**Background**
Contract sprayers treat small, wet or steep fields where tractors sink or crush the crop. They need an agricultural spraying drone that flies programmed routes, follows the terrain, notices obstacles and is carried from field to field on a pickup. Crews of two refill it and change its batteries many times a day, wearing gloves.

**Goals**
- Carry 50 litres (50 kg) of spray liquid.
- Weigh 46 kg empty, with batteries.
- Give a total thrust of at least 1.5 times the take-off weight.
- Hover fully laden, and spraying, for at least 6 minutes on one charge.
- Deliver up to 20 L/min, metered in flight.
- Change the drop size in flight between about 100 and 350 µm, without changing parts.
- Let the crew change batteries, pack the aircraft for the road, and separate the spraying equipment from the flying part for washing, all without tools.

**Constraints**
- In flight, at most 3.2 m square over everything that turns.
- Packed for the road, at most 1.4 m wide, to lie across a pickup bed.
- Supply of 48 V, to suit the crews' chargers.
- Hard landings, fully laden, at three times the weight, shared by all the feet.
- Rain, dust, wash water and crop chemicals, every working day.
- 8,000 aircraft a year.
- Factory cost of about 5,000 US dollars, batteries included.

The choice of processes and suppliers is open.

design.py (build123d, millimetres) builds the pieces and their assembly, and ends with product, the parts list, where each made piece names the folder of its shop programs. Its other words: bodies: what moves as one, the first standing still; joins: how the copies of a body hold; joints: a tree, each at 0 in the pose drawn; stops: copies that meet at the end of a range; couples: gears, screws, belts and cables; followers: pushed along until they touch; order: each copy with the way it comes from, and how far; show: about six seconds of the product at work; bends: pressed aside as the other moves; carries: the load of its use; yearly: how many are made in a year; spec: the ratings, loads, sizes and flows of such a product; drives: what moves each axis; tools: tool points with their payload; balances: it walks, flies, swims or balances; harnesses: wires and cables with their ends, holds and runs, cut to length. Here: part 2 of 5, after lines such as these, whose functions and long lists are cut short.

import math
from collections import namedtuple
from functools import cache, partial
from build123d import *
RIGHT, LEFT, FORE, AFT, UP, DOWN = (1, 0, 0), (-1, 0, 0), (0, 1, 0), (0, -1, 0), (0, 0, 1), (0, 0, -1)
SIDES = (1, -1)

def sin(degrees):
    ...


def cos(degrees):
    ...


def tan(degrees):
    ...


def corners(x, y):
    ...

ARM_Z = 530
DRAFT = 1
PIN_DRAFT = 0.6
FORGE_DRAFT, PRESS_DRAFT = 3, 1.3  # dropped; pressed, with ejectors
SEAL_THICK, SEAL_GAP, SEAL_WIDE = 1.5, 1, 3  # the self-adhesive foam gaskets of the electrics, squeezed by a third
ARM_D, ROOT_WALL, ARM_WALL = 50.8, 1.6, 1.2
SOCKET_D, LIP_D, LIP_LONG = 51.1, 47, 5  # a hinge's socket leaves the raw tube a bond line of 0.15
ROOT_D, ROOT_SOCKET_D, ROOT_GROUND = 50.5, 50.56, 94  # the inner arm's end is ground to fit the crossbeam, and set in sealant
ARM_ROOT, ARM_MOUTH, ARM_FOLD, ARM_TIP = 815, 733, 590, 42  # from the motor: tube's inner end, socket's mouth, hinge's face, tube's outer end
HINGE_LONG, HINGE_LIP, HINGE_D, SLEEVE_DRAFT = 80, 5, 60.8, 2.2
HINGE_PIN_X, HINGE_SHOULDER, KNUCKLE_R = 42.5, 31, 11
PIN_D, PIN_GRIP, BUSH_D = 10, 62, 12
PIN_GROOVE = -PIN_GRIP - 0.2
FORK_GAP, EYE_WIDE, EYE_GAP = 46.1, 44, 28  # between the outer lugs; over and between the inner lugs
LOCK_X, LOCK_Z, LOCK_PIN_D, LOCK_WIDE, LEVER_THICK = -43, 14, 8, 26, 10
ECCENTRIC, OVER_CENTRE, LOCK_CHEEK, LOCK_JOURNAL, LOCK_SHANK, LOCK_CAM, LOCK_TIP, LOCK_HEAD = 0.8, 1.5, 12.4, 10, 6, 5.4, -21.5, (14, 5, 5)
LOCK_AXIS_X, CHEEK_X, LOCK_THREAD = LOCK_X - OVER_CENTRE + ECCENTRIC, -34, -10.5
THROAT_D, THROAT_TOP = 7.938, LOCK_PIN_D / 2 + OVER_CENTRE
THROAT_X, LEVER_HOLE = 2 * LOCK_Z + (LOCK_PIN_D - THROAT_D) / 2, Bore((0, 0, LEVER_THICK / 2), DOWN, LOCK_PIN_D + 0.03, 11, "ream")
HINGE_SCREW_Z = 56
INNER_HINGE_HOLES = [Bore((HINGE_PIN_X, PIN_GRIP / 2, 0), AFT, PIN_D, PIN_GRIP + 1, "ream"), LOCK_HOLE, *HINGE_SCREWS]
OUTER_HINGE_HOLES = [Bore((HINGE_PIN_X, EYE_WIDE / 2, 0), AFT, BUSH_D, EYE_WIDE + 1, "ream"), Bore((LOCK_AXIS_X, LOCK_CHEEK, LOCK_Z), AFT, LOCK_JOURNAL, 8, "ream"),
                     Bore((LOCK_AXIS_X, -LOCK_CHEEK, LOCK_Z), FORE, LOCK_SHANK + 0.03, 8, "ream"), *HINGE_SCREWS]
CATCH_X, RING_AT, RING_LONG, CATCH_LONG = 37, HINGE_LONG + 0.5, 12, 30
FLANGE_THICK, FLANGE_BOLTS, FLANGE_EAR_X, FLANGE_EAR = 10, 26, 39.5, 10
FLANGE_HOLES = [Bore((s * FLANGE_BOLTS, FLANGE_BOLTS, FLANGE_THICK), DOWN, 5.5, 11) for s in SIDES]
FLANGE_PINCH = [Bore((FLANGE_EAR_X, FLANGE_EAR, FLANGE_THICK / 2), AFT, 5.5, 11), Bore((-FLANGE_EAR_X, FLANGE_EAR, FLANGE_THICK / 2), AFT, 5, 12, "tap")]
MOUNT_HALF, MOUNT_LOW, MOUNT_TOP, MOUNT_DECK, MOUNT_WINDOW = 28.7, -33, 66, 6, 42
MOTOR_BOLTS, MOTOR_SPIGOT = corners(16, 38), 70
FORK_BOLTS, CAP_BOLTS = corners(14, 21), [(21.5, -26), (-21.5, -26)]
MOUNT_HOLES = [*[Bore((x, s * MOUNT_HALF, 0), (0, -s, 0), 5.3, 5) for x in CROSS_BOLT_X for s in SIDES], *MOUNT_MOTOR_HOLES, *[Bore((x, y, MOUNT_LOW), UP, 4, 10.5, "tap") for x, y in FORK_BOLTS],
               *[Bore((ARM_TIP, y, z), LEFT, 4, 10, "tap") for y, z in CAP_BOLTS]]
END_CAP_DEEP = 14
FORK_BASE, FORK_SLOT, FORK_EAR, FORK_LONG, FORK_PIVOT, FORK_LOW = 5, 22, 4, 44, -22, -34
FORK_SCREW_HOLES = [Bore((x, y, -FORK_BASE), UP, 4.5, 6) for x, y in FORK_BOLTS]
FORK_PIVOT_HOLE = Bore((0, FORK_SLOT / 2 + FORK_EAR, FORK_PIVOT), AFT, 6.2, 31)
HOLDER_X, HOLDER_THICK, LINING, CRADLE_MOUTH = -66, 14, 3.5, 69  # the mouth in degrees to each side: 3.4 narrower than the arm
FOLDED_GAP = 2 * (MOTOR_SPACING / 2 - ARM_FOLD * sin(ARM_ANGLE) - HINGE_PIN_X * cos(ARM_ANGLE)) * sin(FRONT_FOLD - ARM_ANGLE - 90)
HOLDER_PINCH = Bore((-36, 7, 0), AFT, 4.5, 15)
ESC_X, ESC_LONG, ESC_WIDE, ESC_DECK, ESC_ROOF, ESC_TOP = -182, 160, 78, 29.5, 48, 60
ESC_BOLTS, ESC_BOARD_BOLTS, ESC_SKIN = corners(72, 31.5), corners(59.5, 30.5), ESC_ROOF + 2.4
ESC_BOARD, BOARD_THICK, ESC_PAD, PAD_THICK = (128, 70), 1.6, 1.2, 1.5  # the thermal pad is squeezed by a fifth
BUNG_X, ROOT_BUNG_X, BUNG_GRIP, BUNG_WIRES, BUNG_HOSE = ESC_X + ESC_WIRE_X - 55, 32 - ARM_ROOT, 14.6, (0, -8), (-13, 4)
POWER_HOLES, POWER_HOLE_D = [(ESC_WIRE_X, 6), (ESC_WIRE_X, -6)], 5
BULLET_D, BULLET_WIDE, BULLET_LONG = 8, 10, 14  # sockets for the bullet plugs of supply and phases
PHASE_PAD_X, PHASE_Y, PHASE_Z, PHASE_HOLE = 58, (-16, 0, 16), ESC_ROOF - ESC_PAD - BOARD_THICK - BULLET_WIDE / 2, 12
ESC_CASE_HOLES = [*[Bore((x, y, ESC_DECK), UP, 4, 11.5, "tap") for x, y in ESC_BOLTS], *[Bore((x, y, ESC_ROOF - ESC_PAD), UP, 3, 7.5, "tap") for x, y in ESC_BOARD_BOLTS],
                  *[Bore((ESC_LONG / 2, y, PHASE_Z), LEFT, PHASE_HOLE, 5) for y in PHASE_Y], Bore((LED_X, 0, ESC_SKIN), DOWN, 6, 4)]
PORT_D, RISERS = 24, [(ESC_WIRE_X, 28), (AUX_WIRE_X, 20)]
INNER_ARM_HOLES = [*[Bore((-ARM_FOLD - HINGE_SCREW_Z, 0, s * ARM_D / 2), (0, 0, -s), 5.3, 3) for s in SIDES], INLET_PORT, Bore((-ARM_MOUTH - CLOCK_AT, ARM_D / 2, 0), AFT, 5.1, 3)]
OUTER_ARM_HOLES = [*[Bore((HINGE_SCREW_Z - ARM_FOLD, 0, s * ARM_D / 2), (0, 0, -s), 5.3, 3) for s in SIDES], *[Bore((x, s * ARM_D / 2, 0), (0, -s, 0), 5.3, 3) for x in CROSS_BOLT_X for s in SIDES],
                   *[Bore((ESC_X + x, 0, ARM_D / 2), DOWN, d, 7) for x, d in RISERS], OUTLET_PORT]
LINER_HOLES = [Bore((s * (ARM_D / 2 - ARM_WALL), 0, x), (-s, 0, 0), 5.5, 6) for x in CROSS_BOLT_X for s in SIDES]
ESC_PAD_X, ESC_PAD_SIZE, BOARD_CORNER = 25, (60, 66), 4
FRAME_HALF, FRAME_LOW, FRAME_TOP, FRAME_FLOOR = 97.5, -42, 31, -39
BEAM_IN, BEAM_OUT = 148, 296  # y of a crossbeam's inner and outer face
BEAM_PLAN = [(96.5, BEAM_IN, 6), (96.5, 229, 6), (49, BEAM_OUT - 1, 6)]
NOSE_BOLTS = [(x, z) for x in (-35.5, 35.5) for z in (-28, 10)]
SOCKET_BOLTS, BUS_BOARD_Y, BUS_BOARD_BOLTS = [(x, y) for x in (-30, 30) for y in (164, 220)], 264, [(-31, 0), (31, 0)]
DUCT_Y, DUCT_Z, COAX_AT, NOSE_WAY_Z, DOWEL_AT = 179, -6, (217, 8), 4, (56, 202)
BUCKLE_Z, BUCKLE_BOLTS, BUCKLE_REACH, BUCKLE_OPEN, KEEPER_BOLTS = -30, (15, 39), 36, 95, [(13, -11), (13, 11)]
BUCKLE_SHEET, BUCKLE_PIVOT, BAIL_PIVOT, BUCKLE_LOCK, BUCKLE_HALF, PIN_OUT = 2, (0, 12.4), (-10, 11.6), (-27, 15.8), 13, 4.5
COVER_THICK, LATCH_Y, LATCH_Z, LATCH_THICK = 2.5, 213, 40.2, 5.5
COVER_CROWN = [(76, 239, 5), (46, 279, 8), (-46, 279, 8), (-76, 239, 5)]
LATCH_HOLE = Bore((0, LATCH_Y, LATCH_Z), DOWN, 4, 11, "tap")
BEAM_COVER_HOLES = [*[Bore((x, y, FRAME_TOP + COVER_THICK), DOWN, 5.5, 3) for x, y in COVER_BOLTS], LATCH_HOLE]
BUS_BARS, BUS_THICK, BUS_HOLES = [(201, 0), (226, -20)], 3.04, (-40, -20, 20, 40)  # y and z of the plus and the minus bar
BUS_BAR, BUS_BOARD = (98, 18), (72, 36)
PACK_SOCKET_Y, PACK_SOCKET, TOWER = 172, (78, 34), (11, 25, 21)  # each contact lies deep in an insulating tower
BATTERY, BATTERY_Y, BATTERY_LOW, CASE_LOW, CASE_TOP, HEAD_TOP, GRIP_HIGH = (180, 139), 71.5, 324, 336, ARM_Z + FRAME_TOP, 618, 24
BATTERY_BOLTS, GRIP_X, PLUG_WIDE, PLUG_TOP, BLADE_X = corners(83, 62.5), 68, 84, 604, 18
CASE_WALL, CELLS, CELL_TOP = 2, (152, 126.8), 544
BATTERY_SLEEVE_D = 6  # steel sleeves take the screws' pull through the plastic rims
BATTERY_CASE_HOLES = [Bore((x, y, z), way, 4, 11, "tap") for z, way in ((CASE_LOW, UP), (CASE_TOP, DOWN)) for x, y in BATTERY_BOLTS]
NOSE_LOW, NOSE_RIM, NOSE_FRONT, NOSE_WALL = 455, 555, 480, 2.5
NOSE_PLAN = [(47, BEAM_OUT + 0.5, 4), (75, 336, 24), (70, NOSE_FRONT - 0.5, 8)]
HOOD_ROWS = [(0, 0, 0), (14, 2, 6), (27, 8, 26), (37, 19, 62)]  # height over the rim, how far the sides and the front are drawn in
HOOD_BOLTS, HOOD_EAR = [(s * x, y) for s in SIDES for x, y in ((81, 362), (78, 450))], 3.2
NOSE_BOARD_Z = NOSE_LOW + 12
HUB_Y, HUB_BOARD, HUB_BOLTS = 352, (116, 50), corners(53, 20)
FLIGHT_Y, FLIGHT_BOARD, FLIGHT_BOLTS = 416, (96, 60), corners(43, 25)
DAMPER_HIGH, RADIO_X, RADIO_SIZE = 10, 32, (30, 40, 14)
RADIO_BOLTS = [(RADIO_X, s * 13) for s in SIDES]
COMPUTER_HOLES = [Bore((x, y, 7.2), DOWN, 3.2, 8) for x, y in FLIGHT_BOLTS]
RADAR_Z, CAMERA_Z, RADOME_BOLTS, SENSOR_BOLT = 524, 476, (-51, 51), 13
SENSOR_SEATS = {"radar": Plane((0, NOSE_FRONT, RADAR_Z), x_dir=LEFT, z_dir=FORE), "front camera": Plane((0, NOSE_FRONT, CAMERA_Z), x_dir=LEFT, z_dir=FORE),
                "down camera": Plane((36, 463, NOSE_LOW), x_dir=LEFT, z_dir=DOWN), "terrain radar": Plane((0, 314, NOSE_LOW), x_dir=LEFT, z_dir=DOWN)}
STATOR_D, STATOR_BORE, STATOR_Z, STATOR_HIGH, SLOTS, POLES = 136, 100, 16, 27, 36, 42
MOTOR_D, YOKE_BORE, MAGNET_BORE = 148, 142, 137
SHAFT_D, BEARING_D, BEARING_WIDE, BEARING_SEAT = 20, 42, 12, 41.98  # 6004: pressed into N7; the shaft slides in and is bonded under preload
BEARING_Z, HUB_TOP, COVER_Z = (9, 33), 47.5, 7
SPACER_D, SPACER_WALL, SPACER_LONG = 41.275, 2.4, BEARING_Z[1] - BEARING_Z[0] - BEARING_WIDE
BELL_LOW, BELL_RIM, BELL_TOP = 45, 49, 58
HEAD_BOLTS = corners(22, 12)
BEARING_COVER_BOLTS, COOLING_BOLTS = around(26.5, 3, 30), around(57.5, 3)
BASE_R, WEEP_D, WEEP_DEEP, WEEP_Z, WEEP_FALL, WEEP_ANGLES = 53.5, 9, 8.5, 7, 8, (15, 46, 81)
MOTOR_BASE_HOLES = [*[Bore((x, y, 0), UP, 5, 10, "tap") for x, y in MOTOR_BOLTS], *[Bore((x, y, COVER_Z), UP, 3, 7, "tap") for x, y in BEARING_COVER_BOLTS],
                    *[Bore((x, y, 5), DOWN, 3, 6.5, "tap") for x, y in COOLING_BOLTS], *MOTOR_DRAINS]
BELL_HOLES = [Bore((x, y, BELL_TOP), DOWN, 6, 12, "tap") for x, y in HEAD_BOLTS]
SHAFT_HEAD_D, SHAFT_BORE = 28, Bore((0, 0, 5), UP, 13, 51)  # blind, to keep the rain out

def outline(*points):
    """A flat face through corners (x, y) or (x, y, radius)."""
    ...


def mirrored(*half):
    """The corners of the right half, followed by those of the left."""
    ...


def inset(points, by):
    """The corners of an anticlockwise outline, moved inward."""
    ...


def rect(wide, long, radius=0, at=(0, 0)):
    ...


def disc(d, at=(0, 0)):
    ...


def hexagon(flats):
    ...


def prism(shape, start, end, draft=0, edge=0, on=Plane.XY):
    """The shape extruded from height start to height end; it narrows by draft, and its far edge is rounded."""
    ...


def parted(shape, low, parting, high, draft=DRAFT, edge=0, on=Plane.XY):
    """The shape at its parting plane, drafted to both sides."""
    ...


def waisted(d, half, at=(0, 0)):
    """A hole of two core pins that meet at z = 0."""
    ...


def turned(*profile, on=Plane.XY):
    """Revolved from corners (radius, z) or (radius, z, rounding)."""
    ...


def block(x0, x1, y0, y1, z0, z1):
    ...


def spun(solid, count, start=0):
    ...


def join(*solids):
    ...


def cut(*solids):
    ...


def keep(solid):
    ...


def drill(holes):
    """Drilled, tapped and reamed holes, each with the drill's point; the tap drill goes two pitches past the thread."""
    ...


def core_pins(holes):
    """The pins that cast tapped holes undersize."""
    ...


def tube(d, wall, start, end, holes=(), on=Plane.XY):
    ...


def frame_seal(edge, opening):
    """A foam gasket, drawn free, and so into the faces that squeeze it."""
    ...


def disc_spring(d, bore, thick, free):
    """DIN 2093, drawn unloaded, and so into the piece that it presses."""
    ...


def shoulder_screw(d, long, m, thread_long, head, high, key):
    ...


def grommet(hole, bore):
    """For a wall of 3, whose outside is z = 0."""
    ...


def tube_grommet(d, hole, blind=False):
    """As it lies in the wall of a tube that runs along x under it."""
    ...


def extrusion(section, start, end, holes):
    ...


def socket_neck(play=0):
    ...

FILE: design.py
def beam_cover_casting():
    top, plan = FRAME_TOP + COVER_THICK, mirrored(*BEAM_PLAN)
    with BuildPart() as cover:
        join(prism(outline(*inset(plan, SEAL_WIDE + 0.7)), FRAME_TOP + SEAL_GAP, FRAME_TOP, 5))
        join(prism(outline(*inset(plan, 0.4)), FRAME_TOP + SEAL_GAP, top, 5, 0.6), prism(outline(*COVER_CROWN), top - 1, top + 5, 20, 2))
        join(*[prism(seat, top - 1, LATCH_Z, 2) for seat in (disc(10.4, (0, LATCH_Y)), rect(2.4, 40, 1, (0, LATCH_Y + 6)), rect(44, 2.4, 1, (0, LATCH_Y)))])
        join(*[prism(rect(2, 56, 0.8, (s * x, 196)), top - 0.5, top + 1.5, 5) for s in SIDES for x in (50, 60, 70, 80)])
        cut(prism(outline(*inset(COVER_CROWN, 2)), FRAME_TOP, top + 3, 20, 1), prism(socket_neck(0.7), top + 0.2, FRAME_TOP - 0.2, 6), *core_pins([LATCH_HOLE]))
    return cover.part


def make_beam_cover():
    """Its underside, the screws' seats and the posts' tops are masked, so that the screws clamp bare metal. Its top is printed: NEVER FLY WITHOUT THIS COVER. Once tight, each screw gets a paint line across its head"""
    with BuildPart() as cover:
        add(beam_cover_casting())
        drill(BEAM_COVER_HOLES)
    return cover.part


def make_battery_latch():
    """Turn button over the ledge of the battery's plug."""
    with BuildPart() as latch:
        join(prism(rect(18, 46, 7), 0, LATCH_THICK, 2), prism(rect(3, 12, 1.4, (0, 14)), 3, 16, 1.5))
        Hole(2.6)
    return latch.part


def make_latch_spring():
    return disc_spring(10, 5.2, 0.4, 0.7)


def make_latch_screw():
    return shoulder_screw(5, 6, 4, 8, 9, 4, 2.5)


def make_tail_cover():
    """Shuts the rear crossbeam; the payload cable leaves through it."""
    with BuildPart() as cover:
        join(prism(rect(84, 60, 7, (0, -7)), 0, 3, 3, 1), *[prism(rect(44, 2, 0.8, (0, y)), 2.5, 4.5, 3) for y in (-16, -22, -28)])
        cut(prism(disc(12, (0, NOSE_WAY_Z)), 0, 3), *[prism(disc(5.5, at), 0, 3) for at in NOSE_BOLTS])
    return cover.part


def make_grommet():
    return grommet(12, 8)


def make_coax_grommet():
    return grommet(10, 4)


def make_blind_grommet():
    return grommet(10, 0)


def make_battery_socket():
    top = FRAME_TOP + COVER_THICK
    with BuildPart() as socket:
        join(prism(rect(*PACK_SOCKET, 3, (0, PACK_SOCKET_Y)), FRAME_FLOOR, FRAME_TOP - SEAL_GAP), prism(socket_neck(), 0, top), *[block(-49, 49, y - 13, y + 12, FRAME_FLOOR, z) for y, z in BUS_BARS])
        for s in SIDES:
            join(prism(rect(*TOWER[:2], 3, (s * BLADE_X, PACK_SOCKET_Y)), top, top + TOWER[2], 0, 1.5))
            cut(prism(rect(3.06, 20.4, at=(s * BLADE_X, PACK_SOCKET_Y)), top, top + TOWER[2]))
        cut(*[prism(disc(5, (x, y)), z, z - 10) for y, z in BUS_BARS for x in BUS_HOLES], *[prism(disc(4, at), FRAME_FLOOR, FRAME_FLOOR + 9) for at in SOCKET_BOLTS])
    return socket.part


def make_bus_bar():
    with BuildPart() as bar:
        join(prism(rect(*BUS_BAR, 3), 0, BUS_THICK))
        with Locations(*[(x, 0) for x in BUS_HOLES]):
            Hole(2.75)
    return bar.part


def make_bus_board():
    return circuit_board(BUS_BOARD, BUS_BOARD_BOLTS)


def make_buckle_base():
    """Adjustable toggle latch 95 x 45 with a safety pin: its back on z = 0, the bail toward +x."""
    with BuildPart() as base:
        join(prism(rect(53.5, 21.7, 3, (-19.25, 0)), 0, BUCKLE_SHEET), prism(outline((-7.5, 0), (7.5, 0), (7.5, 19.9, 7.5), (-7.5, 19.9, 7.5)), -10.85, 10.85, on=Plane.XZ))
        cut(block(-9, 9, -8.85, 8.85, BUCKLE_SHEET, 25), *[prism(disc(5.5, (-x, 0)), 0, 3) for x in BUCKLE_BOLTS])
        join(prism(disc(5, BUCKLE_PIVOT), -13.7, 13.7, on=Plane.XZ), *[prism(disc(8, BUCKLE_PIVOT), s * 13.1, s * 13.7, on=Plane.XZ) for s in SIDES])
        join(prism(rect(9, 18.8, 3, (BUCKLE_LOCK[0], 10.4)), -10.85, 10.85, on=Plane.XZ))
        cut(prism(disc(4.3, BUCKLE_LOCK), -12, 12, on=Plane.XZ), block(-33, -21, -8.85, 8.85, BUCKLE_SHEET, 25))
    return base.part


def make_buckle_lever():
    with BuildPart() as lever:
        join(prism(outline((9.8, 2.6, 9.7), (9.8, 22.2, 9.7), (-46, 22.2), (-55, 26.2), (-55, 24.2), (-46, 20.2), (-34, 11.5, 6), (-11, 2.6, 6)), -BUCKLE_HALF, BUCKLE_HALF, on=Plane.XZ))
        cut(block(-60, 12, -11, 11, 0, 20.2), block(0, 12, -11, 11, 0, 30), prism(disc(5.1, BUCKLE_PIVOT), -15, 15, on=Plane.XZ), *[prism(disc(4.1, at), -15, 15, on=Plane.XZ) for at in (BAIL_PIVOT, BUCKLE_LOCK)])
        join(turned((3.05, 0), (4.2, 0), (4.2, PIN_OUT + 4), (2.05, PIN_OUT + 4), (2.05, PIN_OUT + 2), (3.05, PIN_OUT + 2), on=Plane((BUCKLE_LOCK[0], BUCKLE_HALF, BUCKLE_LOCK[1]), z_dir=FORE)))
    return lever.part


def make_buckle_bail():
    """A U-bolt in two trunnions; its nuts draw it tight on the hook."""
    (x, z), tip, half = BAIL_PIVOT, BUCKLE_REACH + 2.05, 18.5
    with BuildPart() as bail:
        with BuildLine():
            FilletPolyline((x - 10, -half, z), (tip, -half, z), (tip, half, z), (x - 10, half, z), radius=5.2)
        with BuildSketch(Plane((x - 10, -half, z), z_dir=RIGHT)):
            Circle(2)
        sweep()
        for s in SIDES:
            join(block(x - 4, x + 4, s * 14.2, s * 22.5, z - 4, z + 4), prism(disc(4.04, BAIL_PIVOT), s * 11, s * 15, on=Plane.XZ))
            join(prism(hexagon(7), -7.2, 7.2, on=Plane((x, s * half, z), x_dir=UP, z_dir=RIGHT)))
    return bail.part


def make_buckle_pin():
    """The latch's sprung safety pin: it rides in the lever, and drops into the base's eye when the lever is shut."""
    knob = PIN_OUT + 4.2
    with BuildPart() as pin:
        join(turned((0, -6), (1.2, -6), (2, -5), (2, 0), (3, 0), (3, 2), (2, 2), (2, knob), (3.5, knob), (5, knob + 3), (5, knob + 6, 1), (0, knob + 6)))
    return pin.part


def make_buckle_keeper():
    t = BUCKLE_SHEET
    with BuildPart() as keeper:
        join(prism(rect(20, 36, 3, (10.15, 0)), 0, t), prism(outline((3, 0), (3, t), (0, t), (0, 16.2, 4), (4, 16.2), (4, 18.2), (-t, 18.2, 6), (-t, 0, t)), -9.5, 9.5, on=Plane.XZ))
        # Foot and ribs lean on the rail above the hook, so that the bail can't bend it
        join(prism(rect(22, 28, 3, (-7, 0)), 0, t), *[prism(outline((-1, 1), (-17, 1), (-17, 3), (-1, 12)), y - 1.5, y + 1.5, on=Plane.XZ) for y in (-7, 7)])
        with Locations(*KEEPER_BOLTS):
            Hole(2.75)
    return keeper.part


# ---- Battery

def battery_case_room():
    x, y = BATTERY[0] / 2, BATTERY[1] / 2
    quarter = [(x - CASE_WALL, y - 11, 1.5), (x - 11, y - 11, 4), (x - 11, y - CASE_WALL, 1.5), (64.5, y - CASE_WALL, 2), (58.5, y - CASE_WALL - 3, 4)]
    return outline(*mirrored(*[(a, -b, r) for a, b, r in quarter[::-1]], *quarter))


def battery_case_section():
    x, y = BATTERY[0] / 2, BATTERY[1] / 2
    edge = mirrored((58, 3 - y, 4), (64, -y, 4), (x, -y, 8), (x, y, 8), (64, y, 4), (58, y - 3, 4))
    return Face(outline(*edge).outer_wire(), [battery_case_room().outer_wire(), *[disc(3.3, at).outer_wire() for at in BATTERY_BOLTS]])


def make_battery_case():
    return extrusion(battery_case_section(), CASE_LOW, CASE_TOP, BATTERY_CASE_HOLES)


def battery_foot_room():
    room = prism(outline(*inset(battery_plan(BATTERY[0] / 2 - 1), 2)), CASE_LOW, BATTERY_LOW + 2.5, 14, 1.5)
    return room.cut(*[prism(rect(2, 124, at=(x, 0)), BATTERY_LOW + 2, CASE_LOW - 4, 0.5) for x in (-50, 0, 50)])


def make_battery_foot():
    with BuildPart() as foot:
        join(prism(rect(*BATTERY, 8), CASE_LOW, CASE_LOW - 3, DRAFT), prism(outline(*battery_plan(BATTERY[0] / 2 - 1)), CASE_LOW - 2, BATTERY_LOW, 14, 4))
        cut(battery_foot_room())
        with Locations(*[(x, y, CASE_LOW) for x, y in BATTERY_BOLTS]):
            Hole(BATTERY_SLEEVE_D / 2 - 0.05)
    return foot.part


def battery_plan(half):
    """Cut corners leave room for the screws."""
    y, corner = BATTERY[1] / 2 - 1, 41 + (99 - half) * 0.8
    return mirrored((65, -y, 16), (half, -corner, 16), (half, corner, 16), (65, y, 16))


def battery_head_room():
    return prism(outline(*inset(battery_plan(99), 2.4)), CASE_TOP, HEAD_TOP - 2.4, 9, 3.6)


def finger_well(wall=0):
    return prism(rect(100 + 2 * wall, 70 + 2 * wall, 12 + wall), HEAD_TOP, HEAD_TOP - 14 - wall, 15, 3 + wall)


def plug_notch():
    return prism(rect(PLUG_WIDE + 3, 30, at=(0, 66)), CASE_TOP - 1, PLUG_TOP + 0.3, 1.5)


def make_battery_head():
    """Its rim rests on the side beams."""
    with BuildPart() as head:
        join(prism(rect(200, BATTERY[1], 8), CASE_TOP, CASE_TOP + 3, DRAFT), prism(outline(*battery_plan(99)), CASE_TOP, HEAD_TOP, 9, 6))
        cut(battery_head_room())
        join(finger_well(2.4))
        cut(finger_well(), plug_notch())
        cut(*[prism(disc(4.5, (s * GRIP_X, 0)), HEAD_TOP - 4, HEAD_TOP) for s in SIDES], *[prism(disc(BATTERY_SLEEVE_D - 0.1, at), CASE_TOP, CASE_TOP + 3) for at in BATTERY_BOLTS])
    return head.part


def battery_grip_body(wall=0):
    arch = outline(*mirrored((82 - wall, -1), (64 - 0.5 * wall, GRIP_HIGH - wall, 22 - wall)))
    return prism(arch, -20, 20, on=Plane.XZ) & prism(rect(170, 26 - 2 * wall), 0, 30, 3)


def finger_gap():
    return prism(outline(*mirrored((58, -1), (48, 13, 10))), -20, 20, on=Plane.XZ)


def make_battery_grip():
    with BuildPart() as grip:
        join(battery_grip_body())
        cut(battery_grip_body(2.5), finger_gap())
        for s in SIDES:
            join(prism(disc(9, (s * GRIP_X, 0)), 20, 0, PIN_DRAFT) & battery_grip_body(1))
            cut(prism(disc(3.45, (s * GRIP_X, 0)), 0, 11.5, PIN_DRAFT))
    return grip.part


def make_cell_stack():
    """Thirteen pouches with swelling pads between them."""
    with BuildPart() as stack:
        join(block(-72, 72, -60, 60, CASE_LOW, 540), *[prism(rect(CELLS[0], 9.2, 3, (0, 9.8 * k)), CASE_LOW, CELL_TOP) for k in range(-6, 7)])
    return stack.part


def make_cell_potting():
    """Soft foam, poured round the cells and over the manager's board, flush with the case's rim: it holds the cells off the metal, keeps water out and yields as they swell"""
    manager = make_battery_manager()
    with BuildPart() as potting:
        join(prism(battery_case_room(), CASE_LOW, CASE_TOP), battery_foot_room())
        cut(prism(rect(*CELLS, 3), CASE_LOW, CELL_TOP), manager)
    return potting.part


def make_battery_manager():
    """Its board lies under the potting; only the moulded block that leads to the plug stands out of it"""
    with BuildPart() as board:
        join(prism(rect(140, 112, 4), 552, 554), *[block(s * 30, s * 60, -50, 50, CELL_TOP, 552) for s in SIDES], block(-30, 30, 30, 52, 554, 580), block(-12, 12, -30, -6, 554, 556))
        join(*[prism(rect(10, 12, at=(x, 14)), 554, 556.3) for x in range(-56, 57, 16)])
    return board.part


def make_battery_plug():
    """Its collar is clamped and sealed between case and head. The blades lie in pockets, and are dead until the pack is seated."""
    low, y = ARM_Z + FRAME_TOP + COVER_THICK + 0.3, PACK_SOCKET_Y - BATTERY_Y
    with BuildPart() as plug:
        join(prism(rect(PLUG_WIDE, 66, 5, (0, 85)), low, PLUG_TOP, 0, 4), prism(rect(40, 12, 2, (0, 120)), low, ARM_Z + LATCH_Z - 0.6), plug_notch() & block(-50, 50, 56, BATTERY[1] / 2, CASE_TOP, HEAD_TOP))
        cut(*[block(x - 4, x + 4, 117, 119, 586, 592) for x in (-24, -8, 8, 24)])
        for s in SIDES:
            cut(prism(rect(TOWER[0] + 0.6, TOWER[1] + 0.6, 3, (s * BLADE_X, y)), low, low + TOWER[2]))
            join(prism(rect(3, 20, at=(s * BLADE_X, y)), low + TOWER[2], low + 3, 0, 1))
    return plug.part


# ---- Nose

def nose_room():
    return prism(outline(*inset(mirrored(*NOSE_PLAN), NOSE_WALL)), NOSE_RIM, NOSE_LOW + NOSE_WALL, 0.6)


def make_nose_tray():
    with BuildPart() as tray:
        join(prism(outline(*mirrored(*NOSE_PLAN)), NOSE_RIM, NOSE_LOW, 0.6, 2.5), block(-42, 42, BEAM_OUT, BEAM_OUT + 2.5, 494, NOSE_RIM), block(-61, 61, NOSE_FRONT - 2.5, NOSE_FRONT, 462, NOSE_RIM))
        for x, y in HOOD_BOLTS:
            join(prism(disc(8, (x, y)), NOSE_RIM, NOSE_RIM - 13, DRAFT), prism(rect(13, 9, 3, (x - math.copysign(2.2, x), y)), NOSE_RIM, NOSE_RIM - 3, DRAFT))
        cut(nose_room())
        seats = [(x, HUB_Y + y) for x, y in HUB_BOLTS]
        cut(*[prism(disc(3.4, (x, FLIGHT_Y + y)), NOSE_LOW, NOSE_LOW + NOSE_WALL) for x, y in FLIGHT_BOLTS])
        join(*[prism(disc(6.6, at), NOSE_LOW + 1, NOSE_BOARD_Z, DRAFT) for at in seats])
        cut(*[prism(disc(2.3, at), NOSE_LOW + 2, NOSE_BOARD_Z) for at in seats], *[prism(disc(2.8, at), NOSE_RIM - 14, NOSE_RIM) for at in HOOD_BOLTS])
        cut(*[prism(disc(d, (x, ARM_Z + z)), 1 - BEAM_OUT, -6 - BEAM_OUT, on=Plane.XZ) for d, (x, z) in [*[(5.5, at) for at in NOSE_BOLTS], (24, (0, NOSE_WAY_Z))]])
        cut(*[prism(disc(d, (x, 0)), 1, -5, on=seat) for seat in SENSOR_SEATS.values() for d, x in ((3.4, -SENSOR_BOLT), (14, 0), (3.4, SENSOR_BOLT))])
        cut(*[prism(disc(4.5, (x, 0)), 1, -5, on=SENSOR_SEATS["radar"]) for x in RADOME_BOLTS])
    return tray.part


def hood_body(wall=0):
    sections = []
    for high, side, front in HOOD_ROWS:
        (x0, y0, r0), middle, (x2, y2, r2) = NOSE_PLAN
        plan = inset(mirrored((x0, y0, r0 + 1.3 * side), (*middle[:2], middle[2] + side), (x2, y2 - front, r2 + 2 * side)), side + wall * (1 + 0.2 * high / HOOD_ROWS[-1][0]))
        sections.append(outline(*plan).outer_wire().moved(Pos(0, 0, NOSE_RIM + high * (1 - wall / HOOD_ROWS[-1][0]))))
    return Solid.make_loft(sections)


def hood_rebate():
    return prism(outline(*inset(mirrored(*NOSE_PLAN), -0.3)), NOSE_RIM - 1, NOSE_RIM + SEAL_GAP, 3)


def make_hood_gasket():
    return frame_seal(*[outline(*inset(mirrored(*NOSE_PLAN), by)) for by in (0, SEAL_WIDE)])


def make_hood():
    top = NOSE_RIM + HOOD_ROWS[-1][0]
    with BuildPart() as hood:
        join(hood_body(), *[prism(rect(14, 9, 3, (x - math.copysign(2.7, x), y)), NOSE_RIM, NOSE_RIM + HOOD_EAR, DRAFT) for x, y in HOOD_BOLTS])
        join(*[prism(rect(2.4, 54, 1, (x, 362)), top - 0.5, top + 1.5, 5) for x in range(-24, 25, 12)])
        cut(hood_body(2.2), hood_rebate(), *[prism(disc(3.9, at), NOSE_RIM, NOSE_RIM + HOOD_EAR) for at in HOOD_BOLTS])
    return hood.part


def radome_body(wall=0):
    return prism(rect(122 - 2 * wall, 60 - 2 * wall, 14 - wall), 0, 40 - wall, 3, 9 - wall)


def make_radome():
    with BuildPart() as radome:
        join(radome_body())
        cut(radome_body(2.2))
        for x in RADOME_BOLTS:
            join(prism(disc(10.6, (x, 0)), 38.5, 0, 0.5))
            cut(prism(disc(5, (x, 0)), 0, 8), prism(disc(4.9, (x, 0)), 8, 37, 0.5))
    return radome.part


def sensor(*solids):
    """A sealed sensor that stands on z = 0, with two tapped holes."""
    with BuildPart() as unit:
        join(*solids)
        cut(*[prism(disc(3, (s * SENSOR_BOLT, 0)), 0, 7) for s in SIDES])
    return unit.part


def make_radar():
    return sensor(prism(rect(84, 48, 4), 0, 24, 0, 1), *[prism(rect(4, 32, at=(x, 0)), 24, 24.5) for x in range(-32, 33, 8)])


def make_camera():
    return sensor(prism(rect(36, 24, 5), 0, 14, 0, 2), turned((0, 14), (9, 14), (9, 22), (7.5, 22), (7, 20), (0, 21.5)))


def make_terrain_radar():
    return sensor(prism(rect(70, 74, 10, (0, 25)), 0, 18, 4, 4))


def make_radio():
    wide, long, high = RADIO_SIZE
    with BuildPart() as radio:
        join(prism(rect(wide, long, 2, (RADIO_X, 0)), 0, high, 0, 1))
        cut(*[prism(disc(3, at), 0, 6) for at in RADIO_BOLTS])
    return radio.part


def make_damper():
    with BuildPart() as damper:
        join(turned((0, 0), (5, 0), (5, 1.5), (4, DAMPER_HIGH / 2, 6), (5, DAMPER_HIGH - 1.5), (5, DAMPER_HIGH), (0, DAMPER_HIGH)))
        cut(prism(disc(3), 0, 4.1), prism(disc(3), DAMPER_HIGH, DAMPER_HIGH - 4.1))
    return damper.part


def make_hub_board():
    return circuit_board(HUB_BOARD, HUB_BOLTS + RADIO_BOLTS)


def make_flight_board():
    return circuit_board(FLIGHT_BOARD, FLIGHT_BOLTS)


def computer_case_casting():
    wide, long = FLIGHT_BOARD
    with BuildPart() as case:
        join(prism(rect(wide + 7, long + 7, 7), -3, 7.2, 2, 1), *[prism(rect(2.2, 36, 0.9, (6 * k, 13)), 7, 16, 2) for k in range(-6, 7)])
        cut(prism(rect(wide + 2, long + 2, 4.5), -3, 5, 3, 0.8), prism(rect(76, 21, 3, (0, -18.5)), 4.9, 8, 4))
        join(*[prism(disc(6.6, at), 5.5, 0, 3) for at in FLIGHT_BOLTS])
    return case.part


def make_computer_case():
    """Finned lid on the flight board, whose top is z = 0; the plugs stand in its window."""
    with BuildPart() as case:
        add(computer_case_casting())
        drill(COMPUTER_HOLES)
    return case.part


# ---- Arm

def make_inner_arm():
    with BuildPart() as arm:
        add(tube(ARM_D, ROOT_WALL, -ARM_ROOT, -ARM_FOLD - HINGE_LIP, INNER_ARM_HOLES, Plane.YZ))
        cut(tube(ROOT_D + 2, 1, -ARM_ROOT, ROOT_GROUND - ARM_ROOT, on=Plane.YZ))
    return arm.part


def make_outer_arm():
    return tube(ARM_D, ARM_WALL, HINGE_LIP - ARM_FOLD, ARM_TIP, OUTER_ARM_HOLES, Plane.YZ)


def half_flange_forging():
    with BuildPart() as flange:
        edge = mirrored((45, 0.6, 1), (45, FLANGE_EAR, 2), (30, FLANGE_EAR, 2), (29, 17, 3), (36.5, 27, 6), (27, 36.5, 6), (16, 28, 4), (0, 33, 20))
        join(parted(outline(*edge), 0, FLANGE_THICK / 2, FLANGE_THICK, FORGE_DRAFT))
        cut(turned((0, 0), (24.9, 0), (24.6, FLANGE_THICK / 2), (24.9, FLANGE_THICK), (0, FLANGE_THICK)))
    return flange.part


def make_half_flange():
    """Two of these clamp the inner arm and bolt it to the crossbeam."""
    with BuildPart() as flange:
        add(half_flange_forging())
        Hole(ROOT_D / 2)
        drill(FLANGE_HOLES + FLANGE_PINCH)
    return flange.part


def hinge_mouth():
    """The bore's edge is rounded, for the lines that slide over it as the arm folds."""
    r = (SOCKET_D - 0.9) / 2 - (HINGE_LONG - 3.2) * tan(PRESS_DRAFT)
    return turned((0, -1), (r + 4, -1), (r + 4, 0), (r + 0.2, 0, 3), (r, 3.2), (0, 3.2))

def hinge_forging(outer):
    """z runs from the joint's face along the tube, x toward the hinge pin. The outer half's lugs have a nose that ends the fold."""
    near, far = (EYE_GAP / 2, EYE_WIDE / 2) if outer else (FORK_GAP / 2, PIN_GRIP / 2)
    x, r, stop = HINGE_PIN_X, KNUCKLE_R, HINGE_PIN_X - HINGE_SHOULDER
    nose = [(x + stop / sin(45) - r, -r, r), (x + stop / sin(45), 0, 2)] if outer else [(x + r - 0.4, -r, 10), (x + r, 0), (x + r - 0.4, 7, 9)]
    lug = outline((2, 0), (x - r, 0), (x - r + 0.4, -r, 10), *nose, (12, 44), (4, 44))
    lock_lug = outline((-24, 0), (-25, 44), (LOCK_X - 10, LOCK_Z + 8, 9), (LOCK_X - 11, 0))
    with BuildPart() as hinge:
        join(prism(disc(HINGE_D), 0, HINGE_LONG, SLEEVE_DRAFT, 0.6), prism(rect(2 * HINGE_SHOULDER + 1, 70, 24), 0, 6, 2, 1.5))
        for s in SIDES:
            join(prism(lug, -40, 40, on=Plane.XZ) & parted(rect(140, far - near + 2.2, at=(0, s * (near + far) / 2)), -12, 0, 45, PRESS_DRAFT))
            join(prism(lock_lug, -20, 20, on=Plane.XZ) & prism(rect(140, 8.2, at=(0, s * 9.4)), 0, 45, SLEEVE_DRAFT))
            join(prism(rect(14, 10, 3, (0, s * 28.55)), 0, HINGE_SCREW_Z + 9, SLEEVE_DRAFT))  # pad for the tube's screw
            if not outer:
                join(prism(rect(16, 11, 1.5, (HINGE_SHOULDER - 7.2, s * 18)), 0, 14, PRESS_DRAFT))  # the fold's stop
                join(prism(lug, -40, 40, on=Plane.XZ) & prism(rect(10, 12, at=(19.5, s * 19)), 0, 45, 2))
        cut(prism(disc(SOCKET_D - 0.9), HINGE_LONG, 0, PRESS_DRAFT), hinge_mouth())
    return hinge.part


def hinge_cuts(outer):
    """The bands along the pin that are milled away beside the lugs."""
    near, far = (EYE_GAP / 2, EYE_WIDE / 2) if outer else (FORK_GAP / 2, PIN_GRIP / 2)
    return [(-far - 15, -far), (-near, near), (far, far + 15)]


def hinge_half(outer):
    with BuildPart() as hinge:
        add(hinge_forging(outer))
        cut(turned((0, HINGE_LIP), (SOCKET_D / 2, HINGE_LIP), (SOCKET_D / 2, HINGE_LONG - 0.6), (SOCKET_D / 2 + 0.6, HINGE_LONG), (0, HINGE_LONG)))
        cut(*[block(HINGE_SHOULDER, 70, a, b, -20, 50) for a, b in hinge_cuts(outer)])
        if outer:
            cut(*[block(-70, CHEEK_X, s * LOCK_CHEEK, s * 20, -1, 50) for s in SIDES])
        drill(OUTER_HINGE_HOLES if outer else INNER_HINGE_HOLES)
    return hinge.part


def make_inner_hinge():
    return hinge_half(False)


def make_outer_hinge():
    return hinge_half(True)


def hinge_pin_profile():
    r, tip = PIN_D / 2 - 0.015, PIN_GROOVE - 4
    return [(0, tip), (r - 0.8, tip), (r, tip + 1.2), (r, 0), (7.2, 0), (7.5, 0.3), (7.5, 2.3), (6.8, 3), (0, 3)]


def make_hinge_pin():
    """Also the rotor head's teeter pin. The groove takes a DIN 6799 clip."""
    with BuildPart() as pin:
        join(turned(*hinge_pin_profile()))
        cut(tube(12, 2, PIN_GROOVE - 1.05, PIN_GROOVE))
    return pin.part


def lock_lever_forging():
    """x runs from the pivot along the outer arm, y away from the tube."""
    hook = 2 * LOCK_Z + LOCK_PIN_D / 2 - 0.8
    edge = [(-19.5, 9, 3), (-19.5, 0, 3), (-6, -9, 8), (12, -9, 3), (21, -2, 2), (22, THROAT_TOP + 0.2, 2), (hook, THROAT_TOP + 0.2, 4), (hook, -5), (hook + 3, -10.5, 1.5), (50, -10.5, 6), (70, -8, 20), (96, -11, 8), (102, -13.4, 5),
            (138, -13.4, 6), (152, -7, 2.5), (149, -2, 2.5), (138, -8, 4), (106, -8, 2), (102, 0, 4), (42, 23.5, 24), (14, 23.5, 24)]
    with BuildPart() as lever:
        join(parted(outline(*edge), -LEVER_THICK / 2, 0, LEVER_THICK / 2, FORGE_DRAFT))
    return lever.part


def make_lock_lever():
    """Its hook's ramp draws the hinge shut; the lock pin then lies 3 degrees past dead centre."""
    with BuildPart() as lever:
        add(lock_lever_forging())
        cut(prism(rect(THROAT_D, 24, THROAT_D / 2, (THROAT_X, THROAT_TOP - 12)), -6, 6))
        drill([LEVER_HOLE])
    return lever.part


def make_grooved_pin():
    """ISO 8745: its grooves swell one end."""
    r = LOCK_PIN_D / 2
    with BuildPart() as pin:
        join(turned((0, 0), (r - 0.8, 0), (r, 1), (r, LOCK_WIDE - 7), (r + 0.04, LOCK_WIDE - 6), (r + 0.04, LOCK_WIDE - 0.8), (r - 0.6, LOCK_WIDE), (0, LOCK_WIDE)))
    return pin.part


def make_lock_pin():
    """z = 0 is the middle of the eccentric, which points to +x."""
    r, shank, (head, high, key) = LOCK_JOURNAL / 2 - 0.02, LOCK_SHANK / 2, LOCK_HEAD
    with BuildPart() as pin:
        join(prism(disc(head), LOCK_CHEEK, LOCK_CHEEK + high), prism(disc(2 * r), LOCK_CAM, LOCK_CHEEK), prism(disc(LOCK_PIN_D, (ECCENTRIC, 0)), -LOCK_CAM, LOCK_CAM))
        join(prism(disc(2 * shank), LOCK_TIP, -LOCK_CAM))
        cut(prism(hexagon(key), LOCK_CHEEK + 0.3 * high, LOCK_CHEEK + high))
    return pin.part


def make_catch_spring():
    return disc_spring(8, 4.2, 0.4, 0.6)


def make_port_grommet():
    return tube_grommet(ARM_D, PORT_D)


def make_port_plug():
    return tube_grommet(ARM_D, PORT_D, blind=True)


def bung(wall, *holes):
    """Grips the harness on either side of the fold. It is put on the lines outside the arm and drawn in with them; its skirt keeps it square. z along the tube."""
    r = ARM_D / 2 - wall
    with BuildPart() as piece:
        join(turned((0, -3), (r - 0.5, -3), (r + 0.5, 0), (r - 0.2, 3), (r - 0.3, 16), (r - 2, 16), (r - 2.4, 3, 1), (0, 3)))
        for d, at in holes:
            cut(turned((0, -3), (d / 2 + 1.2, -3), (d / 2, -1.8), (d / 2, 1.8), (d / 2 + 1.2, 3), (0, 3), on=Plane((*at, 0))))
    return piece.part


def make_cable_bung():
    return bung(ARM_WALL, (BUNG_GRIP, BUNG_WIRES), (11, BUNG_HOSE))


def make_root_bung():
    return bung(ROOT_WALL, (BUNG_GRIP, (0, 0)))


def make_catch_ring():
    """Bonded to the outer arm; carries the safety catch's pivot."""
    with BuildPart() as collar:
        join(prism(disc(58), 0, RING_LONG, DRAFT), prism(outline((20, -11), (CATCH_X + 5.5, -4.5, 5), (CATCH_X + 5.5, 4.5, 5), (20, 11)), 0, RING_LONG, DRAFT))
        cut(prism(disc(ARM_D + 0.35), 0, RING_LONG, PIN_DRAFT), prism(disc(4.5, (CATCH_X, 0)), RING_LONG, 0, PIN_DRAFT))
        cut(*[prism(outline((28.3, s * 1.2), (32.5, s * 1.2), (33.5, s * 4.7), (27.8, s * 6.4)), RING_LONG, 2.5, DRAFT) for s in SIDES])
    return collar.part


def make_safety_catch():
    """Red bow that swings over the tube and hooks down behind the lock lever's tail. Origin on the tube's axis, pivot on +x."""
    half = CATCH_LONG / 2
    bow = [(CATCH_X + 1.8, 2), (36, 39, 32), (-39.5, 39, 36), (-39.5, -11, 3), (-48, -21, 1.2), (-45.5, -23.2, 1.2), (-36, -12, 6), (-36, 35.5, 32.5), (32.7, 35.5, 28.5), (CATCH_X - 1.8, 2)]
    with BuildPart() as catch:
        join(parted(outline(*bow), -half, 0, half, 0.7), parted(disc(11, (CATCH_X, 0)), -half, 0, half, 0.7))
        join(parted(rect(3, 11, 1.4, (0, ARM_D / 2 + 5.5)), -half, 0, half, 0.7))  # rests on the tube when shut
        join(parted(rect(3, 12, 1.4, (CATCH_X, -6.9)), -half, 0, half, 0.7))  # heel: meets the tube when open
        cut(waisted(4.2, half, (CATCH_X, 0)))
    return catch.part


def motor_mount_section():
    deck = MOUNT_TOP - MOUNT_DECK
    edge = outline(*mirrored((0, -30.5, 24), (15.5, -24.7, 1), (15.5, MOUNT_LOW, 1), (MOUNT_HALF, MOUNT_LOW, 3), (MOUNT_HALF, deck, 3), (45, deck, 1), (45, MOUNT_TOP, 1)))
    vent = outline(*mirrored((0, 40.6, MOUNT_HALF), (25.7, 14.9, 2), (25.7, deck + 1.4, 4)))
    return Face(edge.outer_wire(), [vent.outer_wire(), disc(ARM_D + 0.3).outer_wire()])


def make_motor_mount():
    with BuildPart() as mount:
        join(prism(motor_mount_section(), -ARM_TIP, ARM_TIP, on=Plane.YZ))
        cut(prism(disc(MOTOR_SPIGOT), MOUNT_TOP - 2, MOUNT_TOP), prism(disc(MOUNT_WINDOW), MOUNT_TOP - MOUNT_DECK - 1, MOUNT_TOP))
        drill(MOUNT_HOLES)
    return mount.part


def arm_liner_moulding():
    r = ARM_D / 2 - ARM_WALL - 0.1
    with BuildPart() as liner:
        join(turned((r - 3, -ARM_TIP), (r - 1.2, -ARM_TIP), (r - 0.4, 2 - ARM_TIP), (r, 0), (r - 0.4, ARM_TIP - 2), (r - 1.2, ARM_TIP), (r - 3, ARM_TIP), (r - 3.4, 0)))
        join(parted(rect(2 * r - 4, 3), -ARM_TIP, 0, ARM_TIP, 0.5).moved(Pos(0, 6, 0)) & prism(disc(2 * r - 3), -ARM_TIP, ARM_TIP))
    return liner.part


def make_arm_liner():
    """Keeps the tube round under the mount's bolts. z along the tube."""
    with BuildPart() as liner:
        add(arm_liner_moulding())
        drill(LINER_HOLES)
    return liner.part


def end_cap_body(wall=0):
    edge = mirrored((MOUNT_HALF, MOUNT_LOW, 7), (MOUNT_HALF, 40, 12), (22, 52, 7))
    return prism(outline(*inset(edge, wall)), 0, END_CAP_DEEP - wall, 8, 3 - wall)


def make_end_cap():
    """Red cap on the arm's tip. z points out along the arm."""
    with BuildPart() as cap:
        join(end_cap_body())
        cut(end_cap_body(2.2))
        for at in CAP_BOLTS:
            join(prism(disc(11.5, at), END_CAP_DEEP - 1, 0, DRAFT) & end_cap_body(1))
            cut(prism(disc(8, at), END_CAP_DEEP, 2.5, DRAFT), prism(disc(4.5, at), 0, 3))
        cut(*[prism(rect(28, 3, 1.2, (0, y)), END_CAP_DEEP, END_CAP_DEEP - 3, 3) for y in (28, 34, 40)])
    return cap.part


def fork_section():
    ear = FORK_SLOT / 2 + FORK_EAR
    return outline(*mirrored((FORK_SLOT / 2, -FORK_BASE, 0.4), (FORK_SLOT / 2, FORK_LOW, 1), (ear, FORK_LOW, 2), (ear, -FORK_BASE, 1.5), (26, -FORK_BASE, 1), (26, 0, 0.5)))


def make_fork():
    """Under each motor mount: takes the spray stalk at the rear and the arm foot at the front."""
    with BuildPart() as fork:
        join(prism(fork_section(), -FORK_LONG / 2, FORK_LONG / 2, on=Plane.YZ))
        drill([*FORK_SCREW_HOLES, FORK_PIVOT_HOLE])
    return fork.part


def make_arm_foot():
    """Guard loop under a front motor. Origin on the fork's bolt, y up; its top lies against the fork."""
    top, half = -FORK_PIVOT - FORK_BASE, FORK_SLOT / 2
    with BuildPart() as foot:
        join(parted(outline(*mirrored((10, -54, 8), (27, -8, 10), (27, top, 2))), -half, 0, half))
        for window in (mirrored((7.5, -50.5, 4), (16, -27.5, 2)), mirrored((17.3, -24, 2), (24, -5.6, 1)), mirrored((2.9, 5.6, 1), (2.9, top - 3.5, 1)),
                       *[[(s * 5.6, -3, 1), (s * 23.5, -3, 1), (s * 23.5, top - 3.5, 2), (s * 5.6, top - 3.5, 1)] for s in SIDES]):
            cut(*[prism(outline(*window), s * half, 0, DRAFT) for s in SIDES])
        cut(waisted(6.2, half))
    return foot.part


def arm_holder_moulding():
    half, seats = HOLDER_THICK / 2, [(0, ARM_D / 2), (FOLDED_GAP, ARM_D / 2 + LINING)]
    with BuildPart() as holder:
        for x, r in seats:
            join(parted(disc(2 * r + 8, (x, 0)), -half, 0, half))
        join(parted(rect(FOLDED_GAP - 40, 20, at=(FOLDED_GAP / 2, 0)), -half, 0, half), parted(rect(18, 14, 1.5, (-34, 0)), -half, 0, half, 0.5))
        for x, r in seats:
            cut(turned((0, -half), (r + 0.07, -half), (r, 0), (r + 0.07, half), (0, half), on=Plane((x, 0, 0))))
        for s in SIDES:
            rims = [prism(disc(2 * r + 6, (x, 0)), 0, s * half, DRAFT) for x, r in seats]
            cut(prism(rect(FOLDED_GAP - 50, 14.6, at=(FOLDED_GAP / 2, 0)), s * half, s * 1.2, DRAFT).cut(*rims), prism(rect(22, 5, at=(-34, 0)), s * half, 0, 0.5))
        cut(*cradle_mouth())
    return holder.part


def cradle_mouth():
    x, y = FOLDED_GAP + ARM_D / 2 * cos(CRADLE_MOUTH), ARM_D / 2 * sin(CRADLE_MOUTH)
    return [prism(outline((x - 4, 3 - y), (x + 28, -y - 21), (x + 28, y + 21), (x - 4, y - 3)), s * HOLDER_THICK / 2, 0, DRAFT) for s in SIDES]


def make_holder_lining():
    half, r = HOLDER_THICK / 2, ARM_D / 2
    with BuildPart() as lining:
        join(turned((r + 0.1, -half), (r + LINING - 0.04, -half), (r + LINING - 0.04, half), (r + 0.1, half), (r, 0), on=Plane((FOLDED_GAP, 0, 0))))
        cut(*cradle_mouth())
    return lining.part


def make_arm_holder():
    """Slit collar with a cradle, into which the neighbouring arm snaps when both are folded."""
    with BuildPart() as holder:
        add(arm_holder_moulding())
        drill([HOLDER_PINCH])
    return holder.part


def tube_seat(d=ARM_D):
    return prism(disc(d), -ESC_LONG, ESC_LONG, on=Plane.YZ)


def controller_opening(play=0):
    return rect(ESC_LONG + 2 * (play - SEAL_WIDE), ESC_WIDE + 2 * (play - SEAL_WIDE), 8 + play - SEAL_WIDE)


def make_controller_gasket():
    return frame_seal(rect(ESC_LONG, ESC_WIDE, 8), controller_opening())


def make_controller_base():
    """Saddle on the arm that carries the speed controller."""
    with BuildPart() as base:
        join(prism(rect(ESC_LONG + 1, ESC_WIDE + 1, 8.5), 1.5, ESC_DECK, DRAFT))
        cut(prism(rect(ESC_LONG - 3.4, ESC_WIDE - 3.4, 6.3), 1.5, ESC_DECK - 2.4, DRAFT, 1))
        join(*[prism(rect(2.2, ESC_WIDE - 3, at=(x, 0)), ESC_DECK - 1, 14, 0.5) for x in (-26, 30)])
        for x, y in ESC_BOLTS:
            join(prism(disc(9.4, (x, y)), ESC_DECK - 1, -1.1, 0.5), prism(rect(1.6, 5, at=(x, y * 1.13)), ESC_DECK - 1, 6, 0.5))
            cut(prism(disc(5.05, (x, y)), -1.1, ESC_DECK, 0.5))
        cut(tube_seat(), prism(rect(200, 100) - controller_opening(-0.2), ESC_DECK - SEAL_GAP, ESC_DECK))
        for x, d in RISERS:  # collars line the tube's holes for the wires
            join(prism(disc(d - 0.2, (x, 0)), ESC_DECK - 1, 15, 0.5).cut(tube_seat(ARM_D - 2 * ARM_WALL - 1)))
            cut(prism(disc(d - 3.2, (x, 0)), 15, ESC_DECK, PIN_DRAFT))
    return base.part


def make_controller_clamp():
    """Lower half of the controller's clamp: four screws draw it against the base."""
    with BuildPart() as clamp:
        join(prism(disc(ARM_D + 5), -ESC_LONG, ESC_LONG, on=Plane.YZ), block(-ESC_LONG, ESC_LONG, -ESC_WIDE, ESC_WIDE, -5, 0))
        for x in (-78, -65, -22, 22, 65, 78):
            join(prism(rect(2.6, 90, at=(x, 0)), -1.5, -34, 0.5) & prism(outline(*mirrored((18, -31, 12), (39, -8), (40, 0))), -80, 80, on=Plane.YZ))
        keep(prism(rect(ESC_LONG + 1, ESC_WIDE + 1, 8.5), -1.5, -40, DRAFT))
        cut(tube_seat(), *[prism(disc(4.5, at), -6, 0) for at in ESC_BOLTS])
    return clamp.part


def controller_case_casting():
    with BuildPart() as case:
        join(prism(rect(ESC_LONG, ESC_WIDE, 8), ESC_DECK, ESC_SKIN, 1.5, 2))
        join(*[prism(rect(122, 2.2, 0.9, (11, 6 * k)), ESC_ROOF + 2, ESC_TOP, 2) for k in range(-4, 5)], *[prism(rect(120, 2.2, 0.9, (0, s * 30)), ESC_ROOF + 2, ESC_TOP, 2) for s in SIDES])
        cut(prism(outline(*mirrored((67.5, -36.5, 2), (67.5, -27, 4), (77.5, -27, 2), (77.5, 27, 2), (67.5, 27, 4), (67.5, 36.5, 2))), ESC_DECK, ESC_ROOF, 2.2, 0.8))
        cut(*[prism(rect(20, 20, 3, at), ESC_SKIN, ESC_DECK + 15.4, 3, 0.8) for at in corners(79, 38.5)], *core_pins(ESC_CASE_HOLES[:4]))
        for at in ESC_BOARD_BOLTS:
            join(prism(disc(6.8, at), ESC_ROOF + 0.5, ESC_ROOF - ESC_PAD, 5), prism(disc(6.4, at), ESC_ROOF + 2, ESC_TOP - 2, 2))
    return case.part


def make_controller_case():
    """Finned lid and heat sink; the board hangs under its roof."""
    with BuildPart() as case:
        add(controller_case_casting())
        drill(ESC_CASE_HOLES)
    return case.part


def make_phase_grommet():
    return grommet(PHASE_HOLE, 9.2)


def make_supply_socket():
    """Stands in a plated hole of the board, whose face is z = 0."""
    with BuildPart() as socket:
        join(prism(disc(BULLET_WIDE), 0, BULLET_LONG), prism(disc(POWER_HOLE_D - 0.1), -BOARD_THICK, 0))
        cut(prism(disc(BULLET_D), 2, BULLET_LONG))
    return socket.part


def make_phase_socket():
    """Lies on its pad, with its mouth toward +x: the motor's lead is plugged in through the grommet."""
    half = BULLET_WIDE / 2
    with BuildPart() as socket:
        join(prism(rect(BULLET_WIDE, BULLET_WIDE, 1, (0, half)), -half, BULLET_LONG - half, on=Plane.YZ))
        cut(prism(disc(BULLET_D, (0, half)), 2 - half, BULLET_LONG, on=Plane.YZ))
    return socket.part


def make_thermal_pad():
    with BuildPart() as pad:
        join(prism(rect(*ESC_PAD_SIZE, 3), 0, PAD_THICK))
    return pad.part


def lens_body(wall=0):
    return prism(rect(18 - 2 * wall, 34 - 2 * wall, 4.5 - wall), 0, 9 - wall, 6, 2.8 - wall)


def make_lamp_lens():
    with BuildPart() as lens:
        join(lens_body())
        cut(lens_body(2))
    return lens.part


def circuit_board(size, holes):
    with BuildPart() as board:
        with BuildSketch():
            RectangleRounded(*size, BOARD_CORNER)
            with Locations(*holes):
                Circle(1.6, mode=Mode.SUBTRACT)
        extrude(amount=BOARD_THICK)
    return board.part


def make_controller_board():
    with BuildPart() as board:
        add(circuit_board(ESC_BOARD, ESC_BOARD_BOLTS))
        with Locations(*POWER_HOLES):
            Hole(POWER_HOLE_D / 2)
    return board.part


# ---- Motor

def motor_base_forging():
    """Hub, spokes and the ring that carries the stator."""
    seat = STATOR_BORE / 2
    with BuildPart() as base:
        join(turned((20.5, COVER_Z - 0.5), (31.4, COVER_Z - 0.5, 1), (32, -1.8), (35.4, -1.8), (35.5, -0.5), (53.3, -0.5), (BASE_R, 2), (53, STATOR_Z + 0.5), (seat + 1.6, STATOR_Z + 0.5), (seat + 0.4, 42), (seat - 2.2, 42), (seat - 4, 3.5, 1),
                    (35.5, 3.5, 1), (35, 10.5, 2), (25.8, 10.5, 1), (24, HUB_TOP + 0.5, 1), (18.2, HUB_TOP + 0.5), (18.5, BEARING_Z[1] + BEARING_WIDE - 0.5), (19, BEARING_Z[1] + BEARING_WIDE - 0.5)))
        join(*spun(prism(rect(25.6, 4, at=(36, 0)), 3, 34, 1.5).cut(prism(disc(67), 0, 9)), 6, 30))
        join(*[prism(rect(17, 9.5, 2, (math.hypot(x, y), 0)), 3, 15, 2, 1).rotate(Axis.Z, math.degrees(math.atan2(y, x))) for x, y in MOTOR_BOLTS], *[prism(disc(8, at), 9, 19, 2, 1) for at in BEARING_COVER_BOLTS])
        join(*spun(parted(rect(14, 12, 1.5, (55.5, 0)), 0.5, 2, 5, 2.5), 3))
    return base.part


def make_motor_base():
    seat, lip, spigot = STATOR_BORE / 2 - 0.02, BEARING_Z[1] + BEARING_WIDE, MOTOR_SPIGOT / 2 - 0.04
    with BuildPart() as base:
        add(motor_base_forging())
        cut(turned((0, 0), (31, 0), (31, COVER_Z), (BEARING_D / 2 + 0.5, COVER_Z), (BEARING_SEAT / 2, COVER_Z + 0.5), (BEARING_SEAT / 2, lip), (0, lip)))
        cut(turned((spigot - 0.7, -2), (65, -2), (65, 0), (spigot, 0), (spigot, -1.3)))
        cut(turned((seat, STATOR_Z), (60, STATOR_Z), (60, 43), (seat - 1.6, 43), (seat, 41.4)), prism(disc(60), HUB_TOP, HUB_TOP + 1))
        drill(MOTOR_BASE_HOLES)
    return base.part


def make_bearing_spacer():
    return tube(SPACER_D, SPACER_WALL, 0, SPACER_LONG)


def make_bearing_cover():
    """Clamps the outer rings and shuts the circlip in."""
    with BuildPart() as cover:
        join(turned((0, 1), (19.5, 1, 1.5), (20, 4), (30.4, 4), (30.5, COVER_Z - 0.1), (20.85, COVER_Z - 0.1), (20.8, BEARING_Z[0]), (18, BEARING_Z[0]), (17.4, 3.5, 1), (0, 3.5)))
        with Locations(*BEARING_COVER_BOLTS):
            Hole(1.7)
    return cover.part


def make_cooling_cover():
    """Slotted dish under the windings, with a mouth for the phase leads."""
    r = MOTOR_D / 2
    with BuildPart() as cover:
        join(turned((53.8, 5), (r - 0.2, 5, 4), (r, 13), (r - 2, 13), (r - 2.3, 7, 2), (53.9, 7)))
        cut(*[slot for k, slot in enumerate(spun(prism(rect(12, 4.5, 2, (62.5, 0)), 7.5, 4), 36)) if k % 12 and abs(k - 18) > 2])
        cut(prism(rect(17, 40, 4, (-57, 0)), 7.5, 4, 3))
        with Locations(*COOLING_BOLTS):
            Hole(1.7)
    return cover.part


def make_stator():
    """Bonded stack of 0.2 mm laminations."""
    with BuildPart() as stack:
        with BuildSketch(Plane.XY.offset(STATOR_Z)):
            Circle(54.5)
            with PolarLocations(60.5, SLOTS):
                Rectangle(14, 4)
            with PolarLocations(67.5, SLOTS):
                Rectangle(3, 9.4)
            Circle(STATOR_D / 2, mode=Mode.INTERSECT)
            Circle(STATOR_BORE / 2, mode=Mode.SUBTRACT)
        extrude(amount=STATOR_HIGH)
    return stack.part


def make_windings():
    middle = STATOR_Z + STATOR_HIGH / 2
    coil = prism(Face(rect(9, STATOR_HIGH + 6, 3.5, (0, middle)).outer_wire(), [rect(4, STATOR_HIGH, at=(0, middle)).outer_wire()]), 55, 65.5, on=Plane.YZ)
    with BuildPart() as windings:
        join(*[coil.rotate(Axis.Z, 360 * k / SLOTS) for k in range(SLOTS)], tube(115, 2, STATOR_Z + STATOR_HIGH + 2, STATOR_Z + STATOR_HIGH + 4))
    return windings.part


def make_magnet_ring():
    """Steel yoke with its bonded magnets."""
    with BuildPart() as rotor:
        join(tube(MOTOR_D, (MOTOR_D - YOKE_BORE) / 2, STATOR_Z - 1.5, BELL_RIM))
        with BuildSketch(Plane.XY.offset(STATOR_Z)):
            with PolarLocations(MAGNET_BORE / 2 + 1.5, POLES):
                Rectangle(3, 8.6)
        extrude(amount=STATOR_HIGH)
    return rotor.part


def bell_windows():
    return spun(prism(rect(14, 9, 3, (56, 0)), 48, 59, 4), 12)


def rotor_bell_forging():
    r, top = MOTOR_D / 2, BELL_TOP + 0.5
    with BuildPart() as bell:
        join(turned((9.6, BELL_LOW - 0.5), (13, BELL_LOW - 0.5), (15.5, top - 4.5, 1.5), (38, top - 4.5), (67, 51, 1.5), (68, BELL_LOW), (YOKE_BORE / 2 + 0.4, BELL_LOW), (YOKE_BORE / 2 + 0.6, BELL_RIM - 0.5), (r, BELL_RIM - 0.5),
                    (r - 0.3, 53.3, 2), (42, BELL_TOP - 0.7), (41, top), (9.1, top)))
        join(*[prism(disc(13, at), top - 3, BELL_RIM, 3) for at in HEAD_BOLTS])
        rib = prism(rect(36, 3, at=(51.5, 0)), 56, BELL_RIM - 0.5, 3) & prism(outline((30, 45), (70, 45), (70, 52), (38, 55.5), (30, 55.5)), -5, 5, on=Plane.XZ)
        join(*spun(rib, 12, 15))  # fan ribs draw air through the windings
        cut(*bell_windows())
    return bell.part


def make_rotor_bell():
    spigot = YOKE_BORE / 2 - 0.02
    with BuildPart() as bell:
        add(rotor_bell_forging())
        cut(turned((0, 40), (16, 40), (16, BELL_LOW), (SHAFT_D / 2, BELL_LOW), (SHAFT_D / 2, BELL_TOP - 0.6), (SHAFT_D / 2 + 0.6, BELL_TOP), (50, BELL_TOP), (50, 60), (0, 60)))
        cut(turned((spigot - 1.5, BELL_LOW - 1), (80, BELL_LOW - 1), (80, BELL_RIM), (spigot, BELL_RIM), (spigot, BELL_LOW + 0.5)))
        drill(BELL_HOLES)
    return bell.part


def motor_shaft_profile():
    """From the tip to the head, without the circlip's groove: bearing journals, the bell's press seat, the head that centres the yoke."""
    r, head = SHAFT_D / 2, SHAFT_HEAD_D / 2 - 0.03
    return [(r - 0.8, 5), (r - 0.011, 5.8), (r - 0.011, BELL_LOW + 0.5), (r + 0.025, BELL_LOW + 1.5), (r + 0.025, BELL_TOP), (head, BELL_TOP), (head, BELL_TOP + 4)]


def make_motor_shaft():
    profile = motor_shaft_profile()
    with BuildPart() as shaft:
        join(turned((0, profile[0][1]), *profile, (0, profile[-1][1])))
        drill([SHAFT_BORE])
        cut(tube(22, 1.5, BEARING_Z[0] - 1.3, BEARING_Z[0]))  # DIN 471 groove, 19 x 1.3
    return shaft.part
